**Product**
A low-priced, battery-operated toy robot with a screen in its chest, for children from five years up.

**Who needs it, and why**
- Our toy range lacks a robot that entertains a child without being steered.
- It sells on looks and action from the shelf, so cost matters a great deal.
- A contract maker builds and packs it. The moving parts must be run before the decorated shell closes over them, so that a fault doesn't scrap a finished shell.

**What it does**
- Drives by itself on smooth indoor floors and turns away from walls and furniture.
- Shows lit, moving pictures in its chest.
- Has lit eyes, and a space gun in its right hand with a light and a gun sound.
- Has two arms that a child poses by hand and that stay put.
- Looks like shimmering metal, with gold trim and a red see-through visor.

**Targets**
- 100,000 a year.
- At most 250 mm tall, 140 mm wide and 100 mm deep with the arms hanging.
- At most 350 g with cells.
- Travel at 0.1 to 0.25 m/s.
- Visible picture at least 35 mm wide and 25 mm high. A full round of pictures takes at least 8 s.
- Arms swing at least 120 degrees forward from hanging.
- Two hours of play from one set of cells, at about 2 W.

**Must fit**
- Two AA cells in series, 3 V, each up to 14.5 mm across and 50.5 mm long.

**Safety**
- EN 71-1 and EN 62115.
- The cells can be reached only with a tool.
- A reversed cell or a blocked drive does no harm.

The designer's answer:

**1. What the brief asks of the drive and the cells**

I reckon with 300 g, about 3 N, on the floor. The loads are a motor (0.4 A), a picture lamp (0.15 A), three flashing LEDs (0.02 A each) and a speaker (0.05 A). That is 0.66 A, or 2 W at 3 V. Two hours take 0.66 × 2 = 1.3 Ah from the cells.

**2. Turning away from a wall with one motor**

A bumper switch with a second motor for steering would work, but it adds a motor, a gear train and a switch to a low-priced toy.

Instead, one size 130 motor turns an upright main shaft, and a round cage swivels about that shaft. In the cage a 10-tooth pinion drives a 16-tooth crown wheel on the axle. Both 16 mm tyres are fast on this axle, 17 mm apart.

- With a push F, the axle takes 8F N mm and the cage feels 10/16 of it, 5F.
- One tyre then carries F/2 + 5F/17 = 0.79F.
- With half the weight on the cage, each tyre bears 0.75 N. At a friction of 0.75 it slips at 0.56 N, so F = 0.7 N.

Below that push the cage runs straight. Above it, the pinion walks the cage round until the wheels can roll away.

**3. Speed and torque**

On 16 mm tyres, 0.1 to 0.25 m/s is 119 to 298 rpm. From 7,000 rpm that asks for a ratio between 23 and 59. I take 8:24, 10:30, 12:30 and 10:16, which is 36:1 and 0.16 m/s. A lightly loaded motor reaches 0.21 m/s.

The axle needs 0.7 N × 8 mm = 5.6 mN m to make a tyre slip. The motor gives 0.8 × 36 × 0.55 = 16 mN m.

The gears are acetal, module 0.5, on 2 mm steel in greased holes. Rolling bearings would add cost for loads of a newton or two.

**4. Standing on a narrow driving cage**

The cage's pivot lies 34.5 mm ahead of two heel wheels with a track of 58 mm. One heel wheel is pressed on its axle and the other runs free, so neither has to skid in a turn. Two skids under the toes clear the floor by 1 mm and lie 26.5 mm ahead of the pivot, so the toy tips forward only about 2 degrees.

**5. Moving pictures in a shallow chest**

A flat picture disc is the alternative. With 35 by 25 mm pictures round a hub of 4 mm radius, its outer corners lie at √(29² + 17.5²) = 34 mm, so it is 68 mm across. Its level axis also needs another right-angle gear pair.

A film drum 45 mm across has room for four 35 mm pictures round its 141 mm. It stands on an upright axis, so spur gears reach it from the main shaft. A lamp hangs inside it.

A round of 8 s or more means at most 7.5 rpm, from a shaft that turns at 310 to 410 rpm. Three stages of 8:32 give 64:1. Two stages of 8:60 would do, but with wheels 30 mm across instead of 16.

The film is 38 mm high behind a frosted polystyrene screen. The torso, 64 mm wide at the chest, follows from the drum and the leads beside it.

**6. Where the cells go**

One cell in each boot, beside the gearbox, would keep the weight low. The boots would grow to about 85 mm wide and need two doors and two screws. I put both cells upright in the back, behind one door with a captive M2.5 screw.

Ribs hold the flat end of a reversed cell 0.8 mm off the contact's button, so no current flows. A resettable 1.1 A fuse guards the supply, and the board is to carry another for the motor. That one and the sound chip aren't in the model yet.

**7. Shells that trap the neck, waist and shoulders**

Head, torso and pedestal split into front and back at the plane through the shoulders. A left and right split would put a seam down the face and the screen. The rectangular neck and the waist flange are caught as the torso closes and need no screws of their own.

The large shells are 1.8 mm ABS, which moulds cheaply at this volume and takes vacuum metallising. The metal conducts, so the torso back is masked inside and in the battery bay, where the contacts lie.

**8. Arms that stay where they are put**

A plain tight fit would depend on tenths of a millimetre between mouldings. Instead, a 2 mm silicone ring is squeezed by 0.25 mm between the torso wall and the flange of a hollow peg. I estimate 45 mN m of friction, against about 5 for the gun arm held level.

A lug on the flange stops the arm at 30 degrees back and 150 forward. The gun's leads run through the peg's 6 mm bore, so they twist by half a turn at most.

**9. Leads that can be unplugged**

All leads meet on a board in the belly, with five sockets. The supply has a three-way socket and the motor a two-way one, so they can't be swapped. The two lamps' plugs are alike, but both lamps run straight from 3 V. Forks in the torso front keep the leads off the drum.

**Making**
- Shells, arms, gun and trim: injection-moulded ABS, metallised.
- Visor, eye plate and screen: moulded polystyrene. Barrel and lamp arm: polycarbonate.
- Gears, coupling and cage: moulded acetal. Wheels: polypropylene, the driven pair with rubber tyres. Sole plate: HIPS.
- Gearbox, drum frame, drum disc and shoulder pegs: moulded ABS, left plain.
- Shafts and drum pin: cold-headed steel, knurled where something is pressed on or in.
- Contacts: stamped steel, nickelled. Cell springs: coiled spring steel. Film: die-cut PET, rolled and taped. Sound board: two-layer FR4.
- Bought: motor, lamps, speaker, switch, fuse, connectors, friction rings, gear pins, the motor's capacitor, splicing tape, the door's screw with its retaining ring and insert, and 29 tapping screws.

**Assembly and service**
1. Build the gearbox with its cage, and screw it to the sole plate.
2. Screw the drum frame on the gearbox and build up the gears, film and lamp. Run this chassis in the open.
3. Close the pedestal round it.
4. Build the head, the gun and the arms.
5. Stake the screen in the torso front, and lay in the pedestal, head and arms.
6. Screw in the board and plug in the leads.
7. Close the back with four screws, then fit the cells and the door.

For service, the four back screws open the torso. The supply lead has a loop that lets the back lie beside the toy.

**Check against the brief**
- Size: met, 126 mm wide, 89 deep and 220 tall.
- Mass: to be tested; the estimate is 300 g.
- Speed: met by calculation, 0.16 to 0.21 m/s.
- Turning away: to be tested, as it hangs on tyre friction.
- Picture: met, over 39 mm wide and 28 mm high inside the screen's rim. The lamp on the drum's axis throws each 35 mm picture about 43 mm wide, so it fills that width. Brightness and sharpness are to be tested.
- Full round: met, 9.4 s at the fastest.
- Arms: 150 degrees forward, met. Holding a pose is to be tested.
- Power: met, 2 W. Two hours of play: to be tested.
- Lights and metal look: met. Loudness of the gun sound: to be tested.
- Largest AA cells, cells behind a screw, and a reversed cell: met. The saddles are 14.7 mm across, and a 50.5 mm cell leaves its spring 4.0 mm, above its solid 2.8.
- Blocked drive: not shown. The motor stalls at 1.25 A on 3 V, but below 2.4 V it draws less than the 1.0 A that trips its fuse. A lower fuse must be chosen, or the motor's heat worked out, and then tested.
- EN 71-1 and EN 62115: to be tested.
- Running before closing: met.
- Volume: the processes suit 100,000 a year; the pace of assembly is to be tested.
- Price: not costed; parts, moulds and hand work must be priced before release.

**Trade-offs I accept, and what stays open**
- With 1 mm of floor clearance, a rug's edge counts as a wall.
- The cells sit 9 mm behind the heel wheels, so a backward push needs a test. If the toy falls, it must get skids behind those wheels.
- The drum curves away from the flatter screen. Toward the sides the gap grows to about 12 mm, so the picture blurs there.
- If a child holds the wheels, the stalled motor puts up to 2.5 × 36 × 0.55 = 50 mN m on the axle until its fuse trips. At the crown wheel's 4 mm pitch radius that is 12 N, and at a tooth's root 6 × 12 × 1.05 / (1.2 × 1.1²) = 52 MPa, where acetal yields at about 65. For repeated stalls that is too near, so this stays open: the teeth must be made coarser, as their tips already run to a point at the outer end, and tested.
- The glued gold trim takes hand work.

design.py (build123d, millimetres) builds the pieces and their assembly, and ends with product, the parts list, where each made piece names the folder of its shop programs. Its other words: bodies: what moves as one, the first standing still; joins: how the copies of a body hold; joints: a tree, each at 0 in the pose drawn; holds_by: the pair that keeps a setting, or hand, or load; stops: copies that meet at the end of a range; couples: gears, screws, belts and cables; rolls: how it runs on the floor; cables: drawn only; order: each copy with the way it comes from, and how far; show: about six seconds of the product at work; along: threaded on before the wire is fixed; yearly: how many are made in a year; spec: the ratings, loads, sizes and flows of such a product; drives: what moves each axis. Part 1 of 3:

FILE: design.py
"""Robot: a battery toy with a bump-and-go drive, a picture drum in its chest, a gun sound and two posable arms.

The product stands with its face toward -y. A half shell is drawn as it lies in its mould: X across, Y up,
its seam on Z = 0 and its outside toward +Z.
"""
import math
from bisect import bisect
from functools import cache
from itertools import accumulate

from build123d import *


# ---- Mouldings and screws
WALL, THIN = 1.8, 1.6  # large shells, small mouldings
DRAFT, BORE_DRAFT, SKIN_DRAFT = 1.0, 0.6, 2.0
SHUT_DRAFT = 3  # on the sides of notches, along which the halves of a mould shut on each other
VESTIGE = 0.5  # the most that a gate leaves standing
BOND = 0.05  # the gap that cement fills
PLAY, SLACK = 0.1, 0.15  # a side, between mouldings that locate each other, and that only trap each other
SCREW_D, SCREW_L = 2.6, 8  # tapping screws and their bosses
PILOT_D, CLEAR_D, BOSS_D, HEAD_ROOM_D, TUBE_D = 2.1, 2.9, 5.5, 5.6, 8.2
TUBE_FLOOR, TUBE_LAP = 1.5, 0.8  # under the screw's head; how far the tube's end laps over the boss
SMALL_SCREW_D, SMALL_SCREW_L, SMALL_PILOT_D = 2.2, 5, 1.7

# ---- Head; heights from the helmet's centre
HEAD_Z = 185
HELMET_R, HELMET_DEPTH, HELMET_BOWL = 31.5, 25, 17
MASK_W, MASK_PROUD, BROW_TOP, CHIN_LOW = 58, 1.2, 26.5, -14
BAND_TOP, BAND_LOW = 7, -4
VISOR_W, VISOR_TOP, VISOR_T, VISOR_LAP = 53, 24.5, 1.5, 1.2
VISOR_RIM = (6.6, 9)  # its plane: depth at the band, lean
CHIN_RIB_X, CHIN_GROOVES = 9, (-7, -10)
COLLAR_R, COLLAR_LOW, NECK_R = 19, -17.5, 14.5
NECK_W, NECK_DEPTH, NECK_FLANGE = 19, 8.5, 2.5  # the square spigot that keys the head
EAR_Y, EAR_X, EAR_D, EAR_L, EAR_TIP, EAR_TIP_L = 3.5, 30.5, 20, 8.5, 9, 4.5
EAR_BLOCK_LOW, EAR_BLOCK_W, CHEEK_LOW, CHEEK_DEPTH = -15.5, 10, -15, 6
CROWN, BUMP, BUMP_ANGLE = (24.5, 10, 3.5, 8.5), (13, 8, 2.2, 4.5), 43  # length, width, height over the helmet, radius of the corners
PLINTH_H = 0.6
TRIM_PEG_D, TRIM_PEG_L = 3, 3
EYE_X, EYE_Y, EYE_D, EYE_PLATE_Z, EYE_PLATE_R = 10, 14, 13, 9.5, 25.2
HEAD_SCREWS, HEAD_SCREW_L, EYE_SOCKET_L = [(-14, 1), (14, 1)], 10, 1.5
SPEAKER_D, SPEAKER_T, SPEAKER_Y, SPEAKER_Z, SPEAKER_TAG = 20, 2.2, 12, 12, (3, 7.5, 2)  # tags: aside, below, length
SOUND_SLOT_W, SOUND_SLOT_PITCH, SOUND_SLOT_L = 1.4, 2.9, (8, 12, 13, 12, 8)

# ---- Torso
WAIST_Z, TORSO_TOP = 73.5, 160.5
CHEST = [(71, 25, 19.5, 21), (78, 26.5, 22, 24), (88, 27.5, 23.5, 27), (98, 28.5, 24.5, 27.5), (110, 30, 25.5, 27.5),
         (127, 32, 25.5, 27.5), (141, 31.5, 25.5, 27.5), (151, 30.5, 25, 27.5), (156, 29, 23, 25.5),
         (159.5, 26.5, 19, 22), (161.5, 23.5, 14.5, 17.5)]
BELLY = [(72, 25.5, 20.5, 22), (76, 27.5, 22.5, 24.5), (85, 28.5, 24.5, 27.5), (93, 29, 25, 28), (94.5, 28.5, 24.5, 27.5),
         (95.5, 27, 23, 26)]
FRONT, BACK = 0, 1
FULLNESS = (2.8, 3.6)  # of the torso's section in front and behind: 2 is an ellipse
YOKE_W, YOKE_LOW, YOKE_DEPTH = 64, 146, (9, 12)
SHOULDER_Z, STUB_D, STUB_X = 144, 27, 39
CHEST_BAND, BELT = (142.5, 151.5, 1.2), (99.5, 108, 2.5)  # from, to, how proud
LABEL = (39, 36.5, 143.5, 150.5)  # width above, width below, from, to: the seat of the name sticker
BAND_GAP = (41.6, 37.6, 51, 0.7)  # the sunk fields beside it: inner widths above and below, outer width, depth
BUCKLE, BUCKLE_DEPTH = (25, 21.5, 95.5, 110), 30
SCREEN, SCREEN_T, SCREEN_LAP, FLANGE_T = (50.5, 43, 108.5, 142), 2, 1.5, 1.3
FLANGE_LAND = ((96, 14.5), (122, 15.8), (154, 9.2))  # height and depth of the arc that blunts the flange's sides
STAKES, STAKE_D, STAKE_L, STAKE_HEAD = [(-13, 146), (13, 146), (-15, 104), (15, 104)], 2.4, 3, (2.6, 1.3)  # radius, height
STUD_PITCH, STUD_Z, STUD_D, STUD_H = 11.5, 154.5, 7.5, 3
TORSO_SCREWS, TORSO_JOINT = [(-22.5, 152.5), (22.5, 152.5), (-19.5, 83), (19.5, 83)], 6
WAIST_W, WAIST_DEPTH, WAIST_FLANGE = 36, 14, 2
WIRE_D, FORK_SLOT, FORK_DEPTH = 0.9, 0.8, 5  # a fork's slot pinches the wires' insulation
FORKS = [(26.4, 112), (27.8, 129)]  # they keep the leads off the drum

# ---- Battery bay for two IEC R6 (AA) cells, and the switch
CELL_D, CELL_L, CELL_X = 14.3, 50.3, 7.6
BAY_W, BAY_LOW, BAY_FLOOR, BAY_RIM, PACK_TOP, PACK_WALL = 31, 92, 27.8, 45.8, 157.5, 2.6
CELL_LIFT, DOOR_Y, DOOR_T, DOOR_LAP = 7.3, 42.8, 1.5, 0.8
SADDLE_D, SADDLE_H, SADDLE_PITCH = 14.7, 4.5, 41  # two ribs centre the cells, which are 14.5 thick at most
STRIP_T, STRIP_R, CONTACT_W, CONTACT_H, CONTACT_PLAY = 0.3, 0.3, 12, 12, 0.2
BUTTON, SHOULDER_H = (2.8, 0.6), 1.7  # a contact's raised button; ribs keep a reversed cell's flat end 0.8 off it
TAG_X, TAG_W, TAG_L, TAG_HOLE_D = -4.3, 3, 7, 1.2
LOCK_Y, LOCK_L = 25.3, 2.2  # a contact's tab is bent over on the inside of the shell, which is masked from the metallising
# The spring at a minus end presses with 4 N (2.7 on the shortest cell), and is solid at 5.7 N and 810 MPa, so it takes no set
COIL_WIRE, COIL_D, COIL_TURNS, COIL_FREE, COIL_L = 0.45, 5, 3.5, 7.4, 4.2
CELL_Y, MINUS_ROOM = BAY_FLOOR + CELL_LIFT, STRIP_T + COIL_L
BAY_TOP = BAY_LOW + MINUS_ROOM + CELL_L + STRIP_T + BUTTON[1]
BAY_MID, DOOR_SCREW_Z = (BAY_LOW + BAY_TOP) / 2, (BAY_TOP + PACK_TOP) / 2
DOOR_TAB_X, DOOR_TAB_W, DOOR_TAB_L, DOOR_GRIP_Z, DOOR_DISH = 8, 6, 2.2, 138.5, 0.8
DOOR_SCREW_D, RETAINER, RETAINER_ROOM = 2.5, (2, 1), 1.2  # M2.5; a rubber ring keeps it in the door
INSERT_D, INSERT_L, DOOR_BOSS_W = 3.5, 4, 8.3  # the heat-set insert, without its knurl
INSERT_Y = DOOR_Y - DOOR_DISH - RETAINER_ROOM
SWITCH_Z, SWITCH_Y, SWITCH_PITCH, SWITCH_TRAVEL, SWITCH_PIN, HUMP = 84, 29.3, 15, 3, 3, (26, 14, 35.5)

# ---- Sound board, on which all leads meet; its parts and sockets face the rear
BOARD_W, BOARD_H, BOARD_T, BOARD_Z, BOARD_Y = 29, 16, 1.2, 86.5, 4.5
BOARD_SCREW, BOARD_EAR, BOARD_HOLE_D = (18.4, 4.9), 6.2, 2.5
# JST PH and ZH: pitch; the socket's margin beside the pins, its depth before and behind them, its height; mated height; hole
PH, ZH = (2, 1.95, 1.7, 2.8, 6, 8, 0.75), (1.5, 1.5, 1.3, 2.2, 4.5, 5.6, 0.73)
# The supply has three ways, of which the middle one is empty, so that it and the motor can't be swapped
SOCKETS = {"supply": (PH, 3, 2.5, -1), "motor": (PH, 2, 10.5, -1), "picture": (ZH, 2, 5.3, 5.2), "gun": (ZH, 2, 11, 5.2),
           "head": (ZH, 4, -9.5, 5.2)}  # series, ways, and the middle of the pins

# ---- Pedestal; rows: height, outer side of a leg, depth in front, depth behind, fullness
SOLE_Z, LEG_INNER = 6, -1.5
LEG = [(12, 36, 41, 35.5, 3.8), (19, 36, 41, 35, 3.8), (25, 35.5, 39.5, 33, 3.5), (30, 35, 35.5, 30.5, 3.3),
       (34, 34.5, 29.5, 28.5, 3.1), (40, 33.5, 24.5, 26, 3), (48, 32, 22.5, 24, 3), (60, 29.5, 21.5, 22.5, 3),
       (69, 28, 20.5, 21.5, 3), (75, 25, 18, 19, 3)]
WELT = [(5, 37.5, 42.5, 37, 4), (8, 38, 43, 37.5, 4), (15, 38, 43, 37.5, 4), (17.5, 37, 42, 36.5, 4), (18.5, 34.5, 39.5, 34, 4)]
LEG_ROOM = [(4, *WELT[1][1:]), (12, *WELT[1][1:]), (18.5, *LEG[1][1:]), *LEG[2:]]  # the skin that the inside follows
WEB = [(4, 33.5, 30), (21, 33.5, 30), (31, 22, 21.5), (42, 17, 20), (76, 15, 16)]  # the floor of the groove between the legs
BOOT_X, CUFF, STRAP = 17.5, (40, 47, 1), (13.5, 44, 9)  # cuff: from, to, how proud; strap: width, level, height
INSTEP_RIBS = ((36.5, 18, 3), (32.5, 20, 2))  # level, length, height
KNEE_X, KNEE_Z, KNEE, KNEE_SEAT = 17, 61.5, (10, 15.5, 3), 23.6
KNEE_GUARD = [(3.5, 73), (6, 58), (12, 54.5), (13.5, 50.5), (21, 50.5), (24, 54), (36, 55), (36, 73)]
ANKLE, HIP = (32.5, 13, 37.5), (64.5, 14, 31.8)  # domes on the sides: level, diameter, how far out
FLUTE_X, FLUTE_W, FLUTE_H, CUFF_STUD = (4.5, 7, 9.5, 24.5, 27), 1.3, 0.7, (27.5, 4.6, 2)  # stud: side, diameter, height
LEG_SCREWS, LEG_JOINT = [(-20, 53), (20, 53)], 5
PLATE_Z, SOLE_SCREW_X, SOLE_SCREW_DEPTH = 7.4, 18, (37.5, 32)
SKID_X, SKID_Y, SKID_LIFT = 29.5, -35, 1  # the skids clear the floor until the toy tips
IDLE_Y, IDLE_D, IDLE_W, IDLE_TRACK = 26, 12, 3, 58
LEDGES = ((SKID_X, 32), (25.3, 22))  # ribs over the skids and the idle axle's bearings: side, depth

# ---- Arms; heights from the shoulder's axis; rows: height, front, back, depth outside, depth inside
ARM_X = 44  # the seam
UPPER_ARM = [(-6, -12, 12, 11, 4), (-14, -10.5, 13.5, 13, 4.5), (-23, -6.5, 14.5, 12, 5.5), (-31, -5, 15, 11.5, 6.5)]
ARM = {"left": UPPER_ARM + [(-39, -7, 12.5, 10.5, 6.5), (-52, -12.5, 3.5, 7.5, 6), (-60, -15.5, -3.5, 6, 3.5)],
       "right": UPPER_ARM + [(-39, -7, 12.5, 10.5, 6.5), (-49, -9.5, 7, 8.5, 6), (-57, -10.5, 1, 7, 3.5)]}
HAND = {"left": (-11, -63, 11, 13.5), "right": (-4.5, -59, 9.5, 10.5)}  # centre, radius, depth outside
OUTER, INNER = 0, 1
RING_R, DOME_R, DOME_H, BUTTON_D, BUTTON_H, PALM_DEPTH = 19, 16, 15.5, 7, 19, 5
FINGER_PITCH, FINGER_L, FINGER_DEPTH = 4.2, 13, 7.5
ARM_SCREWS, HAND_PIN_D = [(5.5, -23), (3.5, -41.5)], 3
ELBOW_Y, ELBOW_H, ELBOW_W, ELBOW_SEAT, ELBOW_IN, ELBOW_DEPTH = -31, 13, 13.5, -0.5, 2.5, 7
ARM_RIBS = (7, 11, 2.2, 3.6, 0.6)  # inside the elbow: middle, length, width, pitch, height
PEG_D, PEG_BORE, PEG_FLAT, PEG_FLANGE_D, PEG_LUG_R, PEG_LUG_W = 10, 6, 4.2, 14, 11.2, 7  # the gun's plug passes the bore
PEG_FLANGE_T, ARM_RANGE = 4, (-30, 150)
RUBBER_CORD, RUBBER_SQUEEZE = 2, 0.25  # the ring presses with 6 N and holds 45 mN m; the level gun arm needs 5
PEG_NECK = WALL + RUBBER_CORD - RUBBER_SQUEEZE  # from the arm's face to the flange

# ---- Gun; from the collar's mouth, X back toward the hand and Y up the barrel's line
GUN_X, GUN_TILT, GRIP = 48, 22, (15.3, 7.5)
GRIP_W, GRIP_T, GRIP_WAY = (11, 8), 2 * (GUN_X - ARM_X), 9.3  # at the body and in the hand; the wires' way
GUN = [(0, -3, 3.5, 3.5), (2.5, -4.2, 4.6, 5.6), (8, -5, 5.3, 6.5), (15, -4.5, 5.2, 5.8), (20, -2.5, 4, 3.5)]
SIGHT, GUN_COLLAR = (5, 26, 7.5, 2.4), (10.6, 5, 5.1)  # from, to, height, half width; height, length, half width
SIGHT_GROOVES, GUN_RIB_X = (8, 21, 23.2), (-2.6, 2.6)
BARREL_D, BARREL_L, MUZZLE_D, MUZZLE_L = 8.4, 22.5, 9.2, 8
BARREL_SPIGOT, MUZZLE_SPIGOT, GUN_LED_SEAT = (7.2, 8), (6.2, 4.5), 5  # diameter and length; the lamp's depth

# ---- Lamps of size T-1
LED_D, LED_L, LED_FLANGE_D, LED_FLANGE_T, LED_LEAD, LED_PITCH = 3, 5.2, 3.8, 1, 4, 2.5
BULB_D, BULB_L, BULB_PITCH, BULB_SPREAD = 3.2, 7, 1.6, 10  # the bulb's leads are bent apart on top of its arm

# ---- Drive: 8:24, 10:30, 12:30 and 10:16, 36:1 in all. The main shaft turns at 310 to 410 rpm in greased holes, and the toy
# runs 0.16 to 0.21 m/s
MODULE, PRESSURE_ANGLE, BACKLASH = 0.5, 20, 0.1
PINION, CROWN_TEETH, CROWN_PINION, MIDDLE_TEETH, AXLE_TEETH, DRUM_TEETH = 8, 24, 10, 30, 16, 32
MIDDLE_PINION, MAIN_TEETH, CAGE_PINION = 12, 30, 10
SHIFT = {8: 0.4, 10: 0.3, 12: 0.3, 30: -0.3, 32: -0.4}  # by the number of teeth
SHAFT_D, SHAFT_CHAMFER, TIGHT_D, RUN_D, CLOSE_D, HUB_D, PINION_L = 2, 0.2, 1.95, 2.2, 2.15, 4.4, 4.5
SHAFT_COLLAR_D, SHAFT_COLLAR_T, BORE_FLOOR = 3.2, 0.8, 0.8  # a gear or wheel is pressed up to a collar, or to its bore's floor
PIN_SEAT_D, KNURL_SEAT_D, TYRE_BORE = 2.1, 1.98, 11.4  # a loose pin; a knurl in ABS; the tyre is stretched 5% onto its rim
# A crown wheel's tips and roots, from its pinion's axis, when it is thrust on its seat: contact ratios of 1.25 and 1.4
CROWN_TOP, CROWN_ROOT, CROWN_DISC = {PINION: 1.77, CAGE_PINION: 2.2}, {PINION: 2.8, CAGE_PINION: 3.25}, 1.3
CROWN_RELIEF = {PINION: 0.1, CAGE_PINION: 0.15}  # off each flank at a tooth's inner end, where the wheel's pitch is shorter
# Both cage wheels are fast on their axle, so the cage swivels only when a tyre skids. With 1.5 N on the cage that takes a push of
# 0.7 N, eight times what rolling takes. Else it runs straight, and the body lines up behind it on its greased pivot like a trailer.
WHEEL_D, RIM_D, TYRE_W, WHEEL_X, WHEEL_HUB = 16, 12, 4, 8.5, (2.1, 4)  # the hub inside and outside the tyre's middle
AXLE_Z, AXLE_L, AXLE_RIB = WHEEL_D / 2, 2 * (WHEEL_X + WHEEL_HUB[1] - BORE_FLOOR), (4.8, 6.1)
CAGE_D, CAGE_LOW, CAGE_TOP, CAGE_SCREW_Y, CAGE_JOINT, COVER_T = 38, 2.5, 18.3, 12, 6.5, 1.2
CAGE_PINION_Z, CAGE_PINION_L = 10.7, 4  # the gate under it clears the axle crown's sleeve
BOX_LOW, BOX_SEAM, BOX_TOP, BOX_T = 19.5, 27, 38.5, 1.5
BOX_CORNER_R, BOX_ROOT_R = 1, BOX_T / 2  # inside: between two walls, and where a wall meets a floor or roof
MAIN_GEAR_Z, MIDDLE_GEAR_Z, GEAR_W, HUB_TOP, PIN_Z, PIN_L = 22.7, 25.6, 2.4, 33, 20.4, 16
MOTOR_Z, MOTOR_X, MOTOR_D, MOTOR_FLATS, MOTOR_L, MOTOR_NOSE, MOTOR_SHAFT = 34, 0.5, 20, 15, 25, 6, 9.5  # size 130
MOTOR_TAG, MOTOR_TAIL = (6.5, 3, 3.5), 10  # to the side, above the axis, length; the rear boss
MAIN_SHAFT_Z, BEARING_TOP = CAGE_PINION_Z + BORE_FLOOR, MAIN_GEAR_Z - SHAFT_COLLAR_T
MAIN_SHAFT_L, DRUM_SHAFT_Z, DRUM_SHAFT_L, COUPLING_L = 39, 52.5, 52, 13
SQUARE, SQUARE_L, COUPLING_WEB = 1.4, 6.5, 1  # the main shaft's square end

# three stages of 8:32, 64:1 in all, which gives 5 to 6 rpm
DRUM_Y, DRUM_D, FILM_H, FILM_T, FILM_Z = 1.5, 45, 38, 0.15, 107
FILM_GAP, TAPE_W, TAPE_T = 0.1, 12, 0.08  # the film's ends butt within so many degrees, under a tape of its whole height
FRAME_LEGS, FRAME_JOINT = [(-10.5, -3), (10.5, -3)], 51  # the frame is screwed to the gearbox's lid
FRAME_Z, LAMP_ARM_Z, FRAME_W, FRAME_REACH, PILLAR = 95.5, 146, 16, (21, 24.5), (19, 19)
STAGE_Z, STAGE_PITCH, STAGE_W, DRUM_HUB_D, DRUM_HUB_FLATS = 97.9, 2.4, 1.6, 5.6, 4.2
DRUM_PIN_Z, DRUM_PIN_TOP, DRUM_PIN_HEAD = 91, 108.6, 5.4  # its head keeps the disc on the output gear's flats
PICTURE_LAMP_Z, PILLAR_D, PILLAR_PEG_D, STRUT_W = 130, 4.3, 2, 5.6
LAMP_FORK_Y, PEG_FLOAT = -6, 0.3  # the lamp arm's second hole is a slot, so much longer at each end

MAIN = (0, DRUM_Y - MODULE * (PINION + DRUM_TEETH) / 2)  # the cage's pivot and the main shaft
CROWN_AT = (14, 5.5)
BOX_SCREWS, BOX_FEET = [(-13, 21.8), (23.5, -10.8)], [(-22, -17.5), (22, -18), (12, 21)]


def tan(degrees):
    return math.tan(math.radians(degrees))


def bearing(a, b):
    """The direction from a to b, in degrees."""
    return math.degrees(math.atan2(b[1] - a[1], b[0] - a[0]))


def middle_gear_place():
    """Where the middle gear meshes with both the main gear and the crown wheel's pinion."""
    near, far = MODULE * (MIDDLE_PINION + MAIN_TEETH) / 2, MODULE * (CROWN_PINION + MIDDLE_TEETH) / 2
    span = math.dist(MAIN, CROWN_AT)
    way = math.radians(bearing(MAIN, CROWN_AT)) - math.acos((near**2 + span**2 - far**2) / (2 * near * span))
    return MAIN[0] + near * math.cos(way), MAIN[1] + near * math.sin(way)


MIDDLE_AT = middle_gear_place()


# ======== Features that many pieces share


def post(x, y, start, end, d, draft=BORE_DRAFT):
    """A round post or pin along Z, d across at its start; it narrows toward its end, or widens if draft is negative."""
    plane = Plane((x, y, start), x_dir=(1, 0, 0), z_dir=(0, 0, end - start))
    length = abs(end - start)
    return Solid.make_cone(d / 2, d / 2 - length * tan(draft), length, plane) if draft else Solid.make_cylinder(d / 2, length, plane)


def drafted(outline, start, end, draft=DRAFT):
    """An outline of lines and arcs, true to size at Z = start and extruded to Z = end; it narrows by draft."""
    solid = Solid.extrude(outline.face().moved(Pos(0, 0, start)), (0, 0, end - start))
    sides = [face for face in solid.faces() if abs(face.normal_at().Z) < 0.5]
    return solid.draft(sides, Plane((0, 0, start), z_dir=(0, 0, end - start)), draft) if draft else solid


def polygon(corners, radius=0):
    if sum(a[0] * b[1] - a[1] * b[0] for a, b in zip(corners, corners[1:] + corners[:1])) < 0:
        corners = corners[::-1]
    with BuildSketch() as outline:
        Polygon(*corners, align=None)
        if radius:
            fillet(outline.vertices(), radius)
    return outline.sketch


def rounded(solid, radius, top):
    """The solid with a radius round its top face, or round its bottom face."""
    return solid.fillet(radius, solid.faces().sort_by(Axis.Z)[-1 if top else 0].edges())


def block(x0, x1, y0, y1, start, end, radius=0, draft=DRAFT, edge=0):
    """A pad, rib or pocket along Z, with corners of that radius; edge rounds its far end."""
    solid = drafted(polygon([(x0, y0), (x1, y0), (x1, y1), (x0, y1)], radius), start, end, draft)
    return rounded(solid, edge, end > start) if edge else solid


def trapezoid(size, grow=0, radius=0.8):
    above, below, low, high = size
    return polygon([(-below / 2 - grow, low - grow), (below / 2 + grow, low - grow), (above / 2 + grow, high + grow),
                    (-above / 2 - grow, high + grow)], radius)


def turned(profile):
    """A solid of revolution about Z, from corners (radius, height)."""
    with BuildPart() as body:
        with BuildSketch(Plane.XZ):
            add(polygon(profile))
        revolve(axis=Axis.Z)
    return body.part


def half_turned(profile):
    """The same about Y, and only what lies above the seam."""
    with BuildPart() as body:
        revolve(polygon(profile), Axis((0, 0, 0), (0, -1, 0)), 180)
    return body.part


def dome(radius, height, skirt=0):
    """Half an ellipsoid about Z, on a drafted skirt that goes down from Z = 0."""
    with BuildPart() as cap:
        with BuildSketch(Plane.XZ):
            with BuildLine():
                arc = Bezier((radius, 0), (radius, height), (0, height), weights=[1, math.sqrt(0.5), 1])
                low = [(0, -skirt), (radius + skirt * tan(3), -skirt)] if skirt else [(0, 0)]
                Polyline(arc @ 1, *low, arc @ 0)
            make_face()
        revolve(axis=Axis.Z)
    return cap.part


def stretched(solid, x=1, y=1, z=1):
    return solid.transform_geometry(Matrix([[x, 0, 0, 0], [0, y, 0, 0], [0, 0, z, 0], [0, 0, 0, 1]]))


def row_at(rows, y):
    """The row at height y, on curves that pass through the given rows and never overshoot them."""
    k = min(max(bisect([r[0] for r in rows], y) - 1, 0), len(rows) - 2)
    step = rows[k + 1][0] - rows[k][0]
    t = min(max((y - rows[k][0]) / step, 0), 1)
    beyond, out = y - rows[k][0] - t * step, []
    for i in range(1, len(rows[0])):
        rates = [(rows[j + 1][i] - rows[j][i]) / (rows[j + 1][0] - rows[j][0]) for j in (max(k - 1, 0), k, min(k + 1, len(rows) - 2))]
        p, q = (2 * a * b / (a + b) if a * b > 0 else 0 for a, b in zip(rates, rates[1:]))
        out.append((1 + 2 * t) * (1 - t) ** 2 * rows[k][i] + t * t * (3 - 2 * t) * rows[k + 1][i]
                   + t * (1 - t) * step * ((1 - t) * p - t * q) + beyond * rates[1])
    return out


def section(rows, y, grow):
    """The D-shaped outline at height y of rows (height, x0, x1, depth, fullness), grown square to the skin."""
    near = [(row_at(rows, y + grow * math.sin(a)), grow * math.cos(a)) for a in map(math.radians, range(-80, 81, 5))]
    left, right, depth = ((max if grow > 0 else min)(way * r[i] + g for r, g in near) for i, way in enumerate((-1, 1, 1)))
    mid, half, power, steps = (right - left) / 2, (right + left) / 2, 2 / row_at(rows, y)[3], 14
    lean, fine = depth * tan(SKIN_DRAFT), []
    for k in range(201):
        c, rise = math.cos(k * math.pi / 200), math.sin(k * math.pi / 200) ** power if k < 200 else 0
        fine.append(Vector(mid + (half - lean * rise) * math.copysign(abs(c) ** power, c), y, depth * rise))
    run = [0, *accumulate((b - a).length for a, b in zip(fine, fine[1:]))]
    spots = [(bisect(run, s := run[-1] * k / steps) - 1, s) for k in range(1, steps)]
    points = [fine[0], *(fine[i] + (fine[i + 1] - fine[i]) * ((s - run[i]) / (run[i + 1] - run[i])) for i, s in spots), fine[-1]]
    ways = [Vector(-lean, 0, way * depth).normalized() * (run[-1] / steps) for way in (1, -1)]
    return Wire([Edge.make_spline(points, ways, parameters=list(range(steps + 1)), scale=False), Edge.make_line(points[-1], points[0])])


@cache
def skin(rows, grow=0, low=None, high=None, step=4):
    """A smooth half body through rows, between two heights; its sections lie at even steps along its profile."""
    low, high = rows[0][0] if low is None else low, rows[-1][0] if high is None else high
    fine = [(y := low + (high - low) * k / 200, *row_at(rows, y)[1:3]) for k in range(201)]
    run = [0, *accumulate(math.dist(a, b) for a, b in zip(fine, fine[1:]))]
    count = max(round(run[-1] / step), 8)
    heights = [low, *(fine[bisect(run, run[-1] * k / count)][0] for k in range(1, count)), high]
    return Solid.make_loft([section(rows, y, grow) for y in heights])


def band(rows, low, high, proud, wall=0):
    """A raised band with bevelled edges round a skin; with wall, the groove behind it."""
    steps = ((low - 0.3 + wall, -0.5), (low + 0.6 + wall, proud), (high - 0.6 - wall, proud), (high + 0.3 - wall, -0.5))
    return Solid.make_loft([section(rows, y, grow - wall) for y, grow in steps], ruled=True)


def depth_at(rows, x, y):
    """How far the skin lies from the seam over the point x, y."""
    x0, x1, depth, n = row_at(rows, y)
    return depth * (1 - abs((2 * x - x0 - x1) / (x1 - x0)) ** n) ** (1 / n)


def between(low, high):
    """All that lies between two heights of a half shell, with draft on both faces."""
    return block(-90, 90, low, high, 0, 60)


def clipped(solids, body):
    """Bosses and ribs, cut off where they leave a body above the seam."""
    with BuildPart() as room:
        Box(300, 400, 40, align=(Align.CENTER, Align.CENTER, Align.MAX))
        add(body)
    return [inside for solid in solids for inside in (solid & room.part).solids()]


def boss(x, y, tip):
    """A screw boss from its tip up into the shell."""
    return post(x, y, tip, 45, BOSS_D, -BORE_DRAFT)


def pilot(x, y, tip, end, d=PILOT_D, draft=BORE_DRAFT + 0.1):
    """A blind hole with a lead-in: a tapping screw's pilot, true to size 3 mm in, or without draft the seat of a pin."""
    depth = abs(end - tip)
    mouth, floor = (d / 2 + (3 - z) * tan(draft) for z in (0.3, depth))
    return turned([(0, -0.2), (mouth + 0.5, -0.2), (mouth, 0.3), (floor, depth), (0, depth)]).moved(
        Plane((x, y, tip), x_dir=(1, 0, 0), z_dir=(0, 0, end - tip)).location)


def tube(x, y, joint):
    """The tube down which a screw goes; its end laps over the boss that it meets at Z = joint."""
    return post(x, y, joint - TUBE_LAP, 45, TUBE_D, -BORE_DRAFT)


def head_room(x, y, joint):
    return post(x, y, joint + TUBE_FLOOR, 50, HEAD_ROOM_D, -BORE_DRAFT)


def tube_holes(x, y, joint):
    return [head_room(x, y, joint), post(x, y, joint - 1, joint + 2, CLEAR_D, 0), post(x, y, joint, joint - 2, BOSS_D + 2 * PLAY, -8)]


def keyed_neck(width, depth, flange, shoulder, way):
    """A square neck with a flange: it stands on the height shoulder and reaches through a wall upward (way 1) or downward."""
    under = shoulder + way * (WALL + SLACK)
    return [block(-width / 2, width / 2, *sorted((shoulder - way * 1.5, under + way * 1.2)), 0, depth, draft=SHUT_DRAFT),
            block(-width / 2 - flange, width / 2 + flange, *sorted((under, under + way * (WALL + 0.3))), 0, depth + flange)]


def neck_bore(width, depth, y):
    return block(-width / 2 + WALL, width / 2 - WALL, y - 6, y + 6, 0, depth - WALL, draft=SHUT_DRAFT)


def neck_notch(width, depth, y):
    return block(-width / 2 - PLAY, width / 2 + PLAY, y - 3, y + 3, 0, depth + PLAY, draft=SHUT_DRAFT)


# ======== Head


@cache
def helmet_ball(grow=0):
    """Half of the bare helmet: round above, a shallow bowl below, and flatter from front to back."""
    r = HELMET_R + grow
    with BuildPart() as ball:
        with BuildSketch():
            with BuildLine():
                top = CenterArc((0, 0), r, 0, 90)
                bowl = EllipticalCenterArc((0, 0), r, HELMET_BOWL + grow, start_angle=270, arc_size=90)
                Line(top @ 1, bowl @ 0)
            make_face()
        revolve(axis=Axis((0, 0, 0), (0, -1, 0)), revolution_arc=180)
    return stretched(ball.part, z=(HELMET_DEPTH + grow) / r)


@cache
def helmet_body(grow=0):
    """The helmet with its collar, neck, ear bosses and cheek blocks."""
    seat = TORSO_TOP - HEAD_Z
    collar = [(0, -8), (COLLAR_R + grow + 0.6, -8), (COLLAR_R + grow, COLLAR_LOW - grow + 0.8),
              (COLLAR_R + grow - 1, COLLAR_LOW - grow), (0, COLLAR_LOW - grow - 3)]
    with BuildPart() as body:
        add(helmet_ball(grow))
        add(stretched(half_turned(collar), z=0.85))
        add(half_turned([(0, -12), (NECK_R + grow, -12), (NECK_R + grow, seat - 1), (0, seat - 1)]))
        with Locations((0, EAR_Y)):
            Cylinder(EAR_D / 2 + 0.3 + grow, 2 * EAR_X + 4, rotation=(0, 90, 0))
        add(block(0.2 - EAR_X - grow, EAR_X - 0.2 + grow, CHEEK_LOW - grow, 0, 0, CHEEK_DEPTH + grow, 2.5 + grow, 2))
        add(block(-EAR_X - grow, EAR_X + grow, seat - grow, 40, 0, 40), mode=Mode.INTERSECT)
    return body.part


def arch(width, top, low=BAND_TOP):
    """The visor's outline: an arc over a level chord."""
    with BuildSketch() as outline:
        with BuildLine():
            bow = ThreePointArc((width / 2, low), (0, top), (-width / 2, low))
            Line(bow @ 1, bow @ 0)
        make_face()
        fillet(outline.vertices(), 0.8)
    return outline.sketch


def face_outline(inset=0, top=None):
    """The raised mask: brow, band and chin; with top, the chin alone below that height."""
    half, low = MASK_W / 2 - inset, CHIN_LOW + inset
    with BuildSketch() as outline:
        with BuildLine():
            brow = ThreePointArc((half, BAND_TOP), (0, BROW_TOP), (-half, BAND_TOP))
            chin = ThreePointArc((-half, BAND_LOW - 3 + inset), (0, low), (half, BAND_LOW - 3 + inset))
            Line(brow @ 1, chin @ 0)
            Line(chin @ 1, brow @ 0)
        make_face()
        fillet(outline.vertices().group_by(Axis.Y)[0], 9 - inset)
        if top is not None:
            split(bisect_by=Plane.XZ.offset(-top))
    return outline.sketch


def visor_window():
    return drafted(arch(VISOR_W, VISOR_TOP), 4, 30, -DRAFT)


def trim_place(angle):
    """On the helmet's top, so many degrees to the side, with Z pointing out of it."""
    return Rot(0, 0, -angle) * Pos(0, HELMET_R, 0) * Rot(-90, 0, 0)


def helmet_notches():
    """What passes the helmet's seam: the neck's bore, the ears' spigots and the pegs of the trim."""
    half = EAR_TIP / 2 + BOND
    mouth = half * (1 + tan(SHUT_DRAFT))
    return [neck_bore(NECK_W, NECK_DEPTH, TORSO_TOP - HEAD_Z),
            *[block(x - 4, x + 4, EAR_Y - mouth, EAR_Y + mouth, 0, half, draft=SHUT_DRAFT) for x in (-EAR_X, EAR_X)],
            *[trim_place(a) * post(0, 0, -4, 3, TRIM_PEG_D + 2 * BOND, 0) for a in (-BUMP_ANGLE, 0, BUMP_ANGLE)]]


def helmet_neck():
    return keyed_neck(NECK_W, NECK_DEPTH, NECK_FLANGE, TORSO_TOP - HEAD_Z, -1)


def crown_plinth():
    """The low round swelling on which the crown piece sits."""
    with BuildPart() as plinth:
        add(post(0, 0, HELMET_R - 8, HELMET_R + 2, 21, 8).moved(Rot(-90, 0, 0)))
        add(helmet_ball(PLINTH_H), mode=Mode.INTERSECT)
    return plinth.part


def make_helmet_front():
    with BuildPart() as mask:
        add(drafted(face_outline(), 0, 30))
        add(helmet_ball(MASK_PROUD), mode=Mode.INTERSECT)
    with BuildPart() as chin:  # three sunk panels between two ribs
        add(drafted(face_outline(1.8, BAND_LOW), 5, 30, -DRAFT))
        add([block(x - 0.8, x + 0.8, -20, 0, 0, 31, draft=0.6) for x in (-CHIN_RIB_X, CHIN_RIB_X)], mode=Mode.SUBTRACT)
        add([block(-30, 30, y - 0.8, y + 0.8, 0, 31, draft=0.6) & helmet_ball(0.7) for y in CHIN_GROOVES], mode=Mode.SUBTRACT)
        add(helmet_ball(0.25), mode=Mode.SUBTRACT)
    with BuildPart() as shell:
        add(helmet_body())
        add([mask.part, crown_plinth(), *helmet_neck()])
        add(chin.part, mode=Mode.SUBTRACT)
        add(helmet_body(-WALL), mode=Mode.SUBTRACT)
        add(clipped([boss(x, y, EYE_PLATE_Z) for x, y in HEAD_SCREWS], helmet_ball(-WALL / 2)))
        add([pilot(x, y, EYE_PLATE_Z, EYE_PLATE_Z + 11) for x, y in HEAD_SCREWS], mode=Mode.SUBTRACT)
        add([visor_window(), *helmet_notches()], mode=Mode.SUBTRACT)
    return shell.part


HEAD_JOINT = THIN - EYE_PLATE_Z  # the back's tubes clamp the eye plate on the front's bosses


def sound_slots():
    half = SOUND_SLOT_W / 2
    return [Pos((k - 2) * SOUND_SLOT_PITCH, SPEAKER_Y) * block(-half, half, -length / 2, length / 2, SPEAKER_Z + 2, 30, 0.5, -DRAFT)
            for k, length in enumerate(SOUND_SLOT_L)]


def make_helmet_back():
    """The speaker is cemented in a ring behind five slots."""
    mouth, seat = SPEAKER_Z - SPEAKER_T + 0.2, SPEAKER_D / 2 + BOND
    ring = turned([(seat + 0.3, mouth), (seat + 1.2, mouth), (seat + 1.55, 26), (seat - 1.1, 26),
                   (seat - 0.8, SPEAKER_Z), (seat, SPEAKER_Z), (seat + 0.03, mouth + 0.4)])
    with BuildPart() as shell:
        add(helmet_body())
        add([crown_plinth(), *helmet_neck()])
        add(helmet_body(-WALL), mode=Mode.SUBTRACT)
        add(clipped([Pos(0, SPEAKER_Y) * ring, *[tube(x, y, HEAD_JOINT + TUBE_LAP) for x, y in HEAD_SCREWS]], helmet_ball(-WALL / 2)))
        for x, y in HEAD_SCREWS:
            add(tube_holes(x, y, HEAD_JOINT)[:2], mode=Mode.SUBTRACT)
        add([*sound_slots(), *helmet_notches()], mode=Mode.SUBTRACT)
    return shell.part


def under_visor():
    """What lies under the leaning plane that blunts the visor's rim."""
    height, lean = VISOR_RIM
    return Pos(0, BAND_TOP, height) * Rot(lean, 0, 0) * Box(100, 100, 40, align=(Align.CENTER, Align.CENTER, Align.MAX))


def make_visor():
    with BuildPart() as visor:
        add(helmet_ball(-WALL - BOND))
        add([helmet_ball(-WALL - BOND - VISOR_T), under_visor()], mode=Mode.SUBTRACT)
        add(drafted(arch(VISOR_W + 2, VISOR_TOP + VISOR_LAP, BAND_TOP - VISOR_LAP), 0, 30), mode=Mode.INTERSECT)
    return visor.part


def make_eye_plate():
    """Its front lies on Z = 0. Each lens has upright ribs, a rim, and a hollow pupil over its lamp.

    Its rim backs the visor's arch, and a shelf behind the helmet's band backs the visor's lower edge.
    """
    lens_h, rib_pitch, pupil_d, seat = 1.2, 1.4, 5.6, LED_D / 2 + BOND
    mouth = -THIN - EYE_SOCKET_L
    lamp_seat = turned([(0, 1.9), (0.8, 1.6), (seat, 0), (seat, mouth + 0.6), (seat + 0.15, mouth), (0, mouth)])
    with BuildPart() as plate:
        with BuildSketch():
            Circle(EYE_PLATE_R)
            split(bisect_by=Plane.XZ.offset(4), keep=Keep.BOTTOM)
            fillet(vertices(), 2)
        extrude(amount=-THIN)
        for x in (-EYE_X, EYE_X):
            add(post(x, EYE_Y, 0, lens_h, EYE_D, 8))
            with BuildPart(mode=Mode.SUBTRACT):  # grooves between the ribs
                with BuildSketch(Plane.XZ.offset(-EYE_Y)):
                    with Locations((x, lens_h)), GridLocations(rib_pitch, 0, 8, 1):
                        RegularPolygon(0.45, 4)
                extrude(amount=EYE_D, both=True)
                add(post(x, EYE_Y, 0, 3, EYE_D - 2, 0), mode=Mode.INTERSECT)
            add(dome(pupil_d / 2, 2, lens_h).moved(Pos(x, EYE_Y, lens_h)))
            add(post(x, EYE_Y, -THIN, mouth, LED_D + 2.8, 2))  # the lamp's socket
            add(lamp_seat.moved(Pos(x, EYE_Y)), mode=Mode.SUBTRACT)
        add(block(-2, 2, BAND_TOP, EYE_Y + 7, 0, 1.6, 0.5, 5))  # the grooved bar between the eyes
        add(block(-0.6, 0.6, BAND_TOP + 1.2, EYE_Y + 5.8, 1.7, 1, draft=15), mode=Mode.SUBTRACT)
        shelf = block(-20, 20, BAND_TOP - 1.6, BAND_TOP - 0.2, 0, 13, draft=BORE_DRAFT)
        add(shelf & helmet_ball(-WALL - BOND - VISOR_T - PLAY).moved(Pos(0, 0, -EYE_PLATE_Z)))
        with Locations(*HEAD_SCREWS):
            Hole(CLEAR_D / 2)
    return plate.part


def ear_panels():
    """The sunk panels in the front and back of the ear's lower block."""
    floor, low, high = EAR_BLOCK_W / 2 - 0.6, EAR_BLOCK_LOW + 1.6, -EAR_D / 2 - 0.4
    return [block(*sorted((way * floor, way * 7)), low, high, -1, EAR_L - 2) for way in (-1, 1)]


def make_ear_cap():
    """Its axis is Z and its open side lies on Z = 0; a square spigot keys it in the helmet."""
    tip, wall, spigot_l = EAR_TIP / 2, 1.5, 2.5
    inside, roof, core = EAR_D / 2 - wall, EAR_L - wall, tip - 1.3
    with BuildPart() as cap:
        add(post(0, 0, 0, EAR_L, EAR_D, 2))
        fillet(cap.edges().group_by(Axis.Z)[-1], 2.5)
        add(block(-EAR_BLOCK_W / 2, EAR_BLOCK_W / 2, EAR_BLOCK_LOW, -5, 0, EAR_L - 0.3, 1.5, edge=1.2))  # lower block
        add(block(-tip, tip, -tip, tip, EAR_L - 0.5, EAR_L + EAR_TIP_L, 1.2, 6, edge=0.6))  # square tip
        add(turned([(0, 0), (inside, 0), (inside - 0.2, roof - 0.8), (inside - 1, roof), (0, roof)]), mode=Mode.SUBTRACT)
        add(block(-2.9, 2.9, EAR_BLOCK_LOW + wall, -6, 0, EAR_L - 1.9, 0.5), mode=Mode.SUBTRACT)
        add(block(-tip, tip, -tip, tip, -spigot_l, EAR_L - 1, 0.5, -BORE_DRAFT))  # hollow spigot
        add(block(-core, core, -core, core, -spigot_l, roof + EAR_TIP_L, 0.9, 2.2), mode=Mode.SUBTRACT)
        add(ear_panels(), mode=Mode.SUBTRACT)
    return cap.part


def helmet_under(grow):
    """The top of the whole helmet, as the trim sees it: Z out of it, Z = 0 on its bare skin."""
    with BuildPart() as ball:
        Sphere(HELMET_R + grow, rotation=(0, 90, 0))
        split(bisect_by=Plane.XY.offset(10))
    return stretched(ball.part, y=(HELMET_DEPTH + grow) / (HELMET_R + grow)).moved(Pos(0, 0, -HELMET_R))


def helmet_trim(size, sunk, lean, grow=0):
    """A gold lug with flat faces and a rounded rim, whose ends lean so many degrees. It lies on the helmet, with a peg into the seam."""
    length, width, height, radius = size
    foot, top = length / 2 + tan(lean), length / 2 - (height + sunk) * tan(lean)
    with BuildPart() as trim:
        with BuildSketch(Plane.XZ) as side:
            add(polygon([(-foot, -sunk - 1), (foot, -sunk - 1), (top, height), (-top, height)]))
            fillet(side.vertices().group_by(Axis.Y)[-1], radius)
        extrude(amount=width / 2, both=True)
        draft(trim.faces().filter_by(Axis.Y), Plane.XY, 5)
        fillet([edge for edge in trim.edges() if edge.center().Z > -sunk and abs(edge.center().Y) > 1], 1.2)
        add(helmet_under(grow + BOND), mode=Mode.SUBTRACT)
        add(post(0, 0, 1, -TRIM_PEG_L + 0.5, TRIM_PEG_D, 0))
        chamfer(trim.edges().filter_by(GeomType.CIRCLE).filter_by(lambda edge: edge.is_closed).sort_by(Axis.Z)[0], 0.3)
    return trim.part


def make_crown_piece():
    return helmet_trim(CROWN, 2.2, 24, PLINTH_H)


def make_temple_bump():
    return helmet_trim(BUMP, 0.7, 35)


# ======== Torso


def torso_rows(side, rows=CHEST):
    return tuple((y, -half, half, depths[side], FULLNESS[side]) for y, half, *depths in rows)


def switch_hump(grow=0):
    half, half_height, depth = HUMP[0] / 2 + grow, HUMP[1] / 2 + grow, HUMP[2] + grow
    top = min(SWITCH_Z + half_height, BAY_LOW - 1 + grow)
    return block(-half, half, SWITCH_Z - half_height, top, 15, depth, max(2.5 + grow, 1.3), edge=WALL / 2 if grow else 1)


@cache
def torso_body(side, grow=0):
    """The chest with the yoke and the shoulder stubs; behind, also the hump of the switch."""
    yoke, top = YOKE_W / 2 + grow, TORSO_TOP + grow
    with BuildPart() as body:
        add(skin(torso_rows(side), grow, high=CHEST[-1][0] + grow))
        if grow == 0:
            add(skin(torso_rows(side, BELLY), step=2))
        add(block(-yoke, yoke, YOKE_LOW, top + 0.4, 0, YOKE_DEPTH[side] + grow, 2.5 + grow, edge=0 if grow else 1.5))
        with Locations((0, SHOULDER_Z)):
            Cylinder(STUB_D / 2 + grow, 2 * STUB_X + 4, rotation=(0, 90, 0))
        if side == BACK:
            add(switch_hump(grow))
        add(block(-STUB_X - grow, STUB_X + grow, WAIST_Z - grow, top, 0, 60), mode=Mode.INTERSECT)
    return body.part


def torso_notches():
    """What passes the torso's seam: neck, waist and the shoulder pegs, with a lead-in for their friction rings."""
    pegs = [Pos(x, SHOULDER_Z) * Rot(0, 90, 0) * post(0, 0, -3, 3, PEG_D + 3 * PLAY, 0) for x in (-STUB_X, STUB_X)]
    inside, half = STUB_X - WALL, PEG_FLANGE_D / 2 + 0.8
    lead_ins = [block(*sorted((way * (inside - 1), way * (inside + 0.5))), SHOULDER_Z - half, SHOULDER_Z + half, 0, 1.6, draft=22)
                for way in (-1, 1)]
    return [neck_notch(NECK_W, NECK_DEPTH, TORSO_TOP), neck_notch(WAIST_W, WAIST_DEPTH, WAIST_Z), *pegs, *lead_ins]


def frame_socket(side):
    """The flared slot that steadies an end of the drum frame: its pad, and its pocket."""
    reach, half, play, wall = FRAME_REACH[side] + SLACK, FRAME_W / 2 + SLACK, 0.2, 1.7
    return (block(-half - wall, half + wall, FRAME_Z - wall, FRAME_Z + THIN + wall, reach - 2.5, 40, draft=-DRAFT),
            block(-half, half, FRAME_Z - play, FRAME_Z + THIN + play, reach, reach - 3, draft=-12))


def screen_outline(grow=0):
    """The screen's window, whose lower edge steps over the buckle."""
    above, below, low, high = SCREEN
    notch, top = BUCKLE[0] / 2 + 0.6 - grow, BUCKLE[3] + 0.6 - grow
    side = [(notch, top), (notch + 0.8, low - grow), (below / 2 + grow, low - grow), (above / 2 + grow, high + grow)]
    return polygon([*side, *((-x, y) for x, y in reversed(side))], 0.8)


def screen_window():
    return drafted(screen_outline(), 10, 35, -DRAFT)


def buckle_hollow():
    return block(-9.5, 9.5, FRAME_Z + 3.2, BUCKLE[3] - 2.5, 20, BUCKLE_DEPTH - 2.4, 1)


def screen_stakes(staked):
    """Four studs pass through the screen's lugs; a hot tool swells them in the holes and spreads them into heads."""
    rows, (radius, height), under, stakes = torso_rows(FRONT), STAKE_HEAD, -WALL - BOND - FLANGE_T, []
    for x, y in STAKES:
        face = screen_skin(under).find_intersection_points(Axis((x, y, 10), (0, 0, 1)))
        seat, normal = max(face, key=lambda hit: hit[0].Z)
        root, head = depth_at(rows, x, y) - WALL / 2, Solid.make_sphere(radius).moved(Pos(seat + normal * (radius - height)))
        stakes += ([post(x, y, root, seat.Z - 0.5, STAKE_D + 2 * PLAY - 0.02, 0), head & screen_skin(under - 0.01)] if staked
                   else [post(x, y, root, seat.Z - STAKE_L, STAKE_D)])
    return stakes


def wire_forks():
    """Ribs beside the drum, each with a slot into which the leads are pressed one behind the other."""
    half, forks = FORK_SLOT / 2, []
    for way in (-1, 1):
        for x, y in FORKS:
            rib = block(*sorted((way * (x - 1.7), way * STUB_X)), y - 0.6, y + 0.6, 0.3, 30, draft=-BORE_DRAFT)
            slot = block(way * x - half, way * x + half, y - 2, y + 2, FORK_DEPTH, 0, draft=-BORE_DRAFT)
            forks.append(rib - slot - block(way * x - half, way * x + half, y - 2, y + 2, 0.8, 0, draft=-30))
    return forks


BOARD_SCREWS = [(way * BOARD_SCREW[0], BOARD_Z + BOARD_SCREW[1]) for way in (-1, 1)]


def make_torso_front(staked=True):
    rows = torso_rows(FRONT)
    pad, pocket = frame_socket(FRONT)
    with BuildPart() as label:
        add(drafted(trapezoid(LABEL), 15, 35, -DRAFT))
        add(skin(rows, CHEST_BAND[2] - 0.3, 141, 153), mode=Mode.SUBTRACT)
    with BuildPart() as gaps:
        above, below, outer, depth = BAND_GAP
        low, high = CHEST_BAND[0] - 1, CHEST_BAND[1] + 1
        add(drafted(polygon([(below / 2, low), (outer / 2, low), (outer / 2, high), (above / 2, high)]), 12, 30, -DRAFT))
        mirror(about=Plane.YZ)
        add(skin(rows, CHEST_BAND[2] - depth, low - 1, high + 1), mode=Mode.SUBTRACT)
    with BuildPart() as shell:
        add(torso_body(FRONT))
        add([band(rows, *CHEST_BAND), band(rows, *BELT)])
        add(drafted(trapezoid(BUCKLE, radius=1.5), 20, BUCKLE_DEPTH, 3))
        add(drafted(trapezoid(BUCKLE, -2), BUCKLE_DEPTH - 0.4, 31, -20), mode=Mode.SUBTRACT)
        with Locations(*[(x, STUD_Z, depth_at(rows, x, STUD_Z) - 1) for x in (-STUD_PITCH, 0, STUD_PITCH)]):
            add(dome(STUD_D / 2, STUD_H, 5))
            add(dome(STUD_D / 2 - WALL, STUD_H - WALL, 6), mode=Mode.SUBTRACT)
        belt_groove = band(rows, *BELT, WALL) - [post(x, y, 15, 30, STAKE_D + 1.6, -DRAFT) for x, y in STAKES[2:]]
        add([label.part, gaps.part, torso_body(FRONT, -WALL), belt_groove, buckle_hollow()], mode=Mode.SUBTRACT)
        bosses = [*[boss(x, y, TORSO_JOINT) for x, y in TORSO_SCREWS], *[post(x, y, -BOARD_Y, 30, 4.4, -0.55) for x, y in BOARD_SCREWS]]
        add(clipped([pad, *bosses, *wire_forks()], torso_body(FRONT, -WALL / 2)))
        add(screen_stakes(staked))
        add([pilot(x, y, -BOARD_Y, 12, SMALL_PILOT_D, 0.55) for x, y in BOARD_SCREWS], mode=Mode.SUBTRACT)
        add([pilot(x, y, TORSO_JOINT, depth_at(rows, x, y) - 2.5) for x, y in TORSO_SCREWS], mode=Mode.SUBTRACT)
        add([screen_window(), pocket, *torso_notches()], mode=Mode.SUBTRACT)
    return shell.part

def bay_pockets():
    """The bay, whose floor is square only where the contacts stand on it; a room on each side of the door screw's boss; the door's seat."""
    half, seat, root = BAY_W / 2, BAY_W / 2 + DOOR_LAP + 0.2, WALL / 2
    bay = block(-half, half, BAY_LOW, BAY_TOP, BAY_FLOOR, BAY_RIM + 1, 0.5, -BORE_DRAFT)
    trough = block(-half, half, BAY_LOW - 2, BAY_TOP + 2, BAY_FLOOR, BAY_RIM + 1, 0, -BORE_DRAFT)
    left, right, whole = (block(x0, x1, BAY_TOP + THIN, PACK_TOP - THIN, BAY_FLOOR, BAY_RIM + 1, 1, -BORE_DRAFT)
                          for x0, x1 in ((-half, -DOOR_BOSS_W / 2), (DOOR_BOSS_W / 2, half), (-half, half)))
    over_boss = whole.split(Plane.XY.offset(DOOR_Y - DOOR_DISH))
    return [bay & rounded(trough, root, top=False), rounded(left, root, top=False), rounded(right, root, top=False), over_boss,
            block(-seat, seat, BAY_LOW - 0.3, PACK_TOP - THIN + 0.3, DOOR_Y, BAY_RIM + 1, 0.8, -DRAFT)]


def cell_marks():
    """A cell's outline is sunk in the floor under each cell, with its plus and minus left standing in it."""
    arm, stroke, end, low = 3, 0.6, 17, BAY_FLOOR - 0.3
    with BuildPart() as mark:
        with BuildSketch(Plane.XY.offset(low)):
            RectangleRounded(9, 2 * end, 0.5)
            with Locations((0, end)):
                RectangleRounded(3.6, 4, 0.5)
            with Locations((0, end - 5), (0, 5 - end)):
                Rectangle(2 * arm, 2 * stroke, mode=Mode.SUBTRACT)
            with Locations((0, end - 5)):
                Rectangle(2 * stroke, 2 * arm, mode=Mode.SUBTRACT)
        extrude(amount=1)
    return [Pos(CELL_X, BAY_MID) * mark.part, Pos(-CELL_X, BAY_MID) * Rot(0, 0, 180) * mark.part]


def cell_rib():
    """It stands between the cells, with a radius at its root."""
    with BuildPart() as rib:
        add(block(-2.5, 2.5, BAY_MID - 18.5, BAY_MID + 18.5, BAY_FLOOR, BAY_FLOOR - 0.5, draft=0))  # a piece of the floor
        add(block(-0.5, 0.5, BAY_MID - 17, BAY_MID + 17, BAY_FLOOR + 4, BAY_FLOOR, draft=-8))
        fillet(rib.edges(Select.LAST).group_by(Axis.Z)[0], WALL / 2)
    return rib.part


def cell_saddles():
    with BuildPart() as saddles:
        with Locations((0, BAY_MID)), GridLocations(0, SADDLE_PITCH, 1, 2):
            add(block(-BAY_W / 2 - 0.7, BAY_W / 2 + 0.7, -0.7, 0.7, BAY_FLOOR - 0.5, BAY_FLOOR + SADDLE_H, draft=BORE_DRAFT))
        with Locations((-CELL_X, BAY_MID, CELL_Y), (CELL_X, BAY_MID, CELL_Y)):
            Cylinder(SADDLE_D / 2, CELL_L, rotation=(90, 0, 0), mode=Mode.SUBTRACT)
    return saddles.part


def contact_slots():
    """Through the bay's floor, for the contacts' tabs and the end contacts' tags."""
    half = TAG_W / 2 + CONTACT_PLAY
    return [Pos(x, 0) * block(-half, half + wider, *across, BAY_FLOOR + 0.2, 22.5, draft=0) for x in (-CELL_X, CELL_X)
            for wider, across in ((-TAG_X, (BAY_LOW - 0.1, BAY_LOW + 1.1)), (0, (BAY_TOP - 1.1, BAY_TOP + 0.1)))]


def insert_hole():
    """Room for the ring on the door's screw, the insert's seat, and room for the screw's tip."""
    r, low = INSERT_D / 2, INSERT_Y - INSERT_L
    return Pos(0, DOOR_SCREW_Z) * turned([(0, DOOR_Y), (2.35, DOOR_Y), (2.3, INSERT_Y), (r + 0.02, INSERT_Y), (r - 0.03, low),
                                          (1.5, low - 0.5), (1.4, BAY_FLOOR + 1), (0, BAY_FLOOR + 1)])


def door_slots():
    return [block(x - DOOR_TAB_W / 2 - 0.2, x + DOOR_TAB_W / 2 + 0.2, BAY_LOW - 6, BAY_LOW + 0.2, DOOR_Y - 0.7, DOOR_Y + 1.4, draft=0)
            for x in (-DOOR_TAB_X, DOOR_TAB_X)]


def arm_stops():
    """The ribs in the shoulder stubs that a peg's lug meets at both ends of its half turn."""
    flange_x, near, far = STUB_X - PEG_NECK - PEG_FLANGE_T, PEG_FLANGE_D / 2 + 0.2, STUB_D / 2
    return [block(*sorted((side * flange_x, side * (STUB_X + 1))), *sorted((SHOULDER_Z + way * near, SHOULDER_Z + way * far)),
                  PEG_LUG_W / 2, 15, draft=-DRAFT) for side in (-1, 1) for way in (-1, 1)]


def make_torso_back():
    rows, half = torso_rows(BACK), BAY_W / 2 + PACK_WALL
    pad, pocket = frame_socket(BACK)
    switch_screws, hump_wall = (-SWITCH_PITCH / 2, SWITCH_PITCH / 2), HUMP[2] - 1
    with BuildPart() as shell:
        add(torso_body(BACK))
        add([band(rows, *CHEST_BAND), band(rows, *BELT)])
        add(block(-half, half, BAY_LOW - PACK_WALL, PACK_TOP + 0.7, 18, BAY_RIM, 2.8, BORE_DRAFT))  # battery pack
        add([torso_body(BACK, -WALL), *bay_pockets()], mode=Mode.SUBTRACT)
        add(band(rows, *BELT, WALL) - block(-half, half, BAY_LOW, PACK_TOP, 0, BAY_RIM, draft=-DRAFT), mode=Mode.SUBTRACT)
        add([cell_rib(), cell_saddles(), *contact_guides()])  # in the bay
        # Inside
        tubes = [tube(x, y, -TORSO_JOINT) for x, y in TORSO_SCREWS]
        add(clipped([pad, *arm_stops(), *tubes], torso_body(BACK, -WALL / 2)))
        add([post(x, SWITCH_Z, SWITCH_Y, hump_wall, 4.6, -DRAFT) for x in switch_screws])
        for x, y in TORSO_SCREWS:
            add(tube_holes(x, y, -TORSO_JOINT), mode=Mode.SUBTRACT)
        add([pilot(x, SWITCH_Z, SWITCH_Y, hump_wall, SMALL_PILOT_D) for x in switch_screws], mode=Mode.SUBTRACT)
        # The slot for the switch's knob
        add(block(-3.4, 3.4, SWITCH_Z - 1.8, SWITCH_Z + 1.8, HUMP[2] - 2.5, HUMP[2] + 1, 0.3, 0), mode=Mode.SUBTRACT)
        add([*contact_slots(), *cell_marks()], mode=Mode.SUBTRACT)
        add([insert_hole(), *door_slots(), pocket, *torso_notches()], mode=Mode.SUBTRACT)
    return shell.part


def contact_guides():
    """Ribs along the bay's ends. The contacts slide down behind them, and only a cell's plus pip or a spring passes between them."""
    top, edge, inner = BAY_FLOOR + 9, CELL_X + CONTACT_W / 2 + CONTACT_PLAY, CELL_X - CONTACT_W / 2 - CONTACT_PLAY
    lap, low = 1.6, BAY_FLOOR + 5
    guides = [block(-inner, inner, BAY_LOW - 0.5, BAY_LOW + 1, BAY_FLOOR - 0.5, low, draft=BORE_DRAFT)]
    for wall, way in ((BAY_LOW, 1), (BAY_TOP, -1)):
        across = sorted((wall + way * (STRIP_T + CONTACT_PLAY), wall + way * SHOULDER_H))
        for x0, x1, end in ((-BAY_W / 2 - 0.5, lap - edge, top), (-inner - lap, inner + lap, low), (edge - lap, BAY_W / 2 + 0.5, top)):
            guides.append(block(x0, x1, *across, BAY_FLOOR - 0.5, end, draft=BORE_DRAFT))
        for x0, x1 in ((-BAY_W / 2 - 0.5, -edge), (edge, BAY_W / 2 + 0.5)):
            guides.append(block(x0, x1, *sorted((wall - way * 0.5, wall + way * 1)), BAY_FLOOR - 0.5, top, draft=BORE_DRAFT))
    return guides


def screen_skin(grow):
    return skin(torso_rows(FRONT), grow, SCREEN[2] - 10, SCREEN[3] + 10)


def under_flange():
    """What lies under the land of the screen's flange, which would else run out to a feather edge at both sides."""
    with BuildPart() as under:
        with BuildSketch(Plane.YZ):
            with BuildLine():
                land = ThreePointArc(*FLANGE_LAND)
                Polyline(land @ 1, (FLANGE_LAND[-1][0], -1), (FLANGE_LAND[0][0], -1), land @ 0)
            make_face()
        extrude(amount=STUB_X, both=True)
    return under.part


def make_screen():
    """A frosted tray that fills the window. Its flange is cemented behind the wall, and heat-staked at four lugs."""
    lug = 3.4
    with BuildPart() as flange:
        add(drafted(trapezoid(SCREEN, SCREEN_LAP, 2), 8, 35, BORE_DRAFT))
        add([block(x - lug, x + lug, min(y - lug, SCREEN[3] - 3), max(y + lug, SCREEN[2] + 3), 8, 35, 3, BORE_DRAFT) for x, y in STAKES])
        add(screen_skin(-WALL - BOND), mode=Mode.INTERSECT)
    with BuildPart() as screen:
        add([screen_skin(0.2) & drafted(screen_outline(-PLAY), 10, 35, BORE_DRAFT), flange.part])
        add([screen_skin(-WALL - BOND - FLANGE_T), under_flange()], mode=Mode.SUBTRACT)
        add(screen_skin(0.2 - SCREEN_T) & drafted(screen_outline(-1.4), 9, 35, BORE_DRAFT), mode=Mode.SUBTRACT)
        add([post(x, y, 10, 30, STAKE_D + 2 * PLAY, 0) for x, y in STAKES], mode=Mode.SUBTRACT)
    return screen.part


def make_battery_door():
    """Its inner face lies on Z = 0. It slides down its ledges until two wedge tabs hook under the rim; three ribs keep the cells down."""
    half = BAY_W / 2 + DOOR_LAP
    with BuildPart() as door:
        add(block(-half, half, BAY_LOW - PLAY, PACK_TOP - THIN + PLAY, 0, DOOR_T, 0.8, 3))
        with BuildPart(mode=Mode.PRIVATE) as tab:
            add(block(-DOOR_TAB_W / 2, DOOR_TAB_W / 2, -DOOR_TAB_L, 1, 0, 1.2, 1, 3))
            split(bisect_by=Plane((0, -DOOR_TAB_L, 0.6), z_dir=(0, 0.6, -1)))
        with Locations((-DOOR_TAB_X, BAY_LOW), (DOOR_TAB_X, BAY_LOW)):
            add(tab.part)
        with GridLocations(BAY_W / 2 - 1.2, 0, 3, 1):
            add(block(-0.5, 0.5, BAY_MID - 20, BAY_MID + 23, -3, 0, draft=-3))
        with Locations((0, DOOR_GRIP_Z)), GridLocations(0, 3, 1, 4):  # ridges for the thumb
            add(block(-10, 10, -0.7, 0.7, DOOR_T, DOOR_T + 0.6, 0.5, 15))
        with Locations((0, DOOR_SCREW_Z)):  # a dish sinks the screw's head under the rim
            add(block(-4.5, 4.5, -3.2, 3.2, 0, -DOOR_DISH, 1, 3))
            add([post(0, 0, DOOR_T - DOOR_DISH, DOOR_T, 5.4, -5), post(0, 0, -DOOR_DISH, DOOR_T, CLEAR_D, 0)], mode=Mode.SUBTRACT)
    return door.part


LOCK_ROOT = LOCK_Y + STRIP_R - CELL_Y  # where a contact's tab begins to bend
LOCK_END = LOCK_ROOT - math.pi / 2 * (STRIP_R + STRIP_T / 2) - LOCK_L
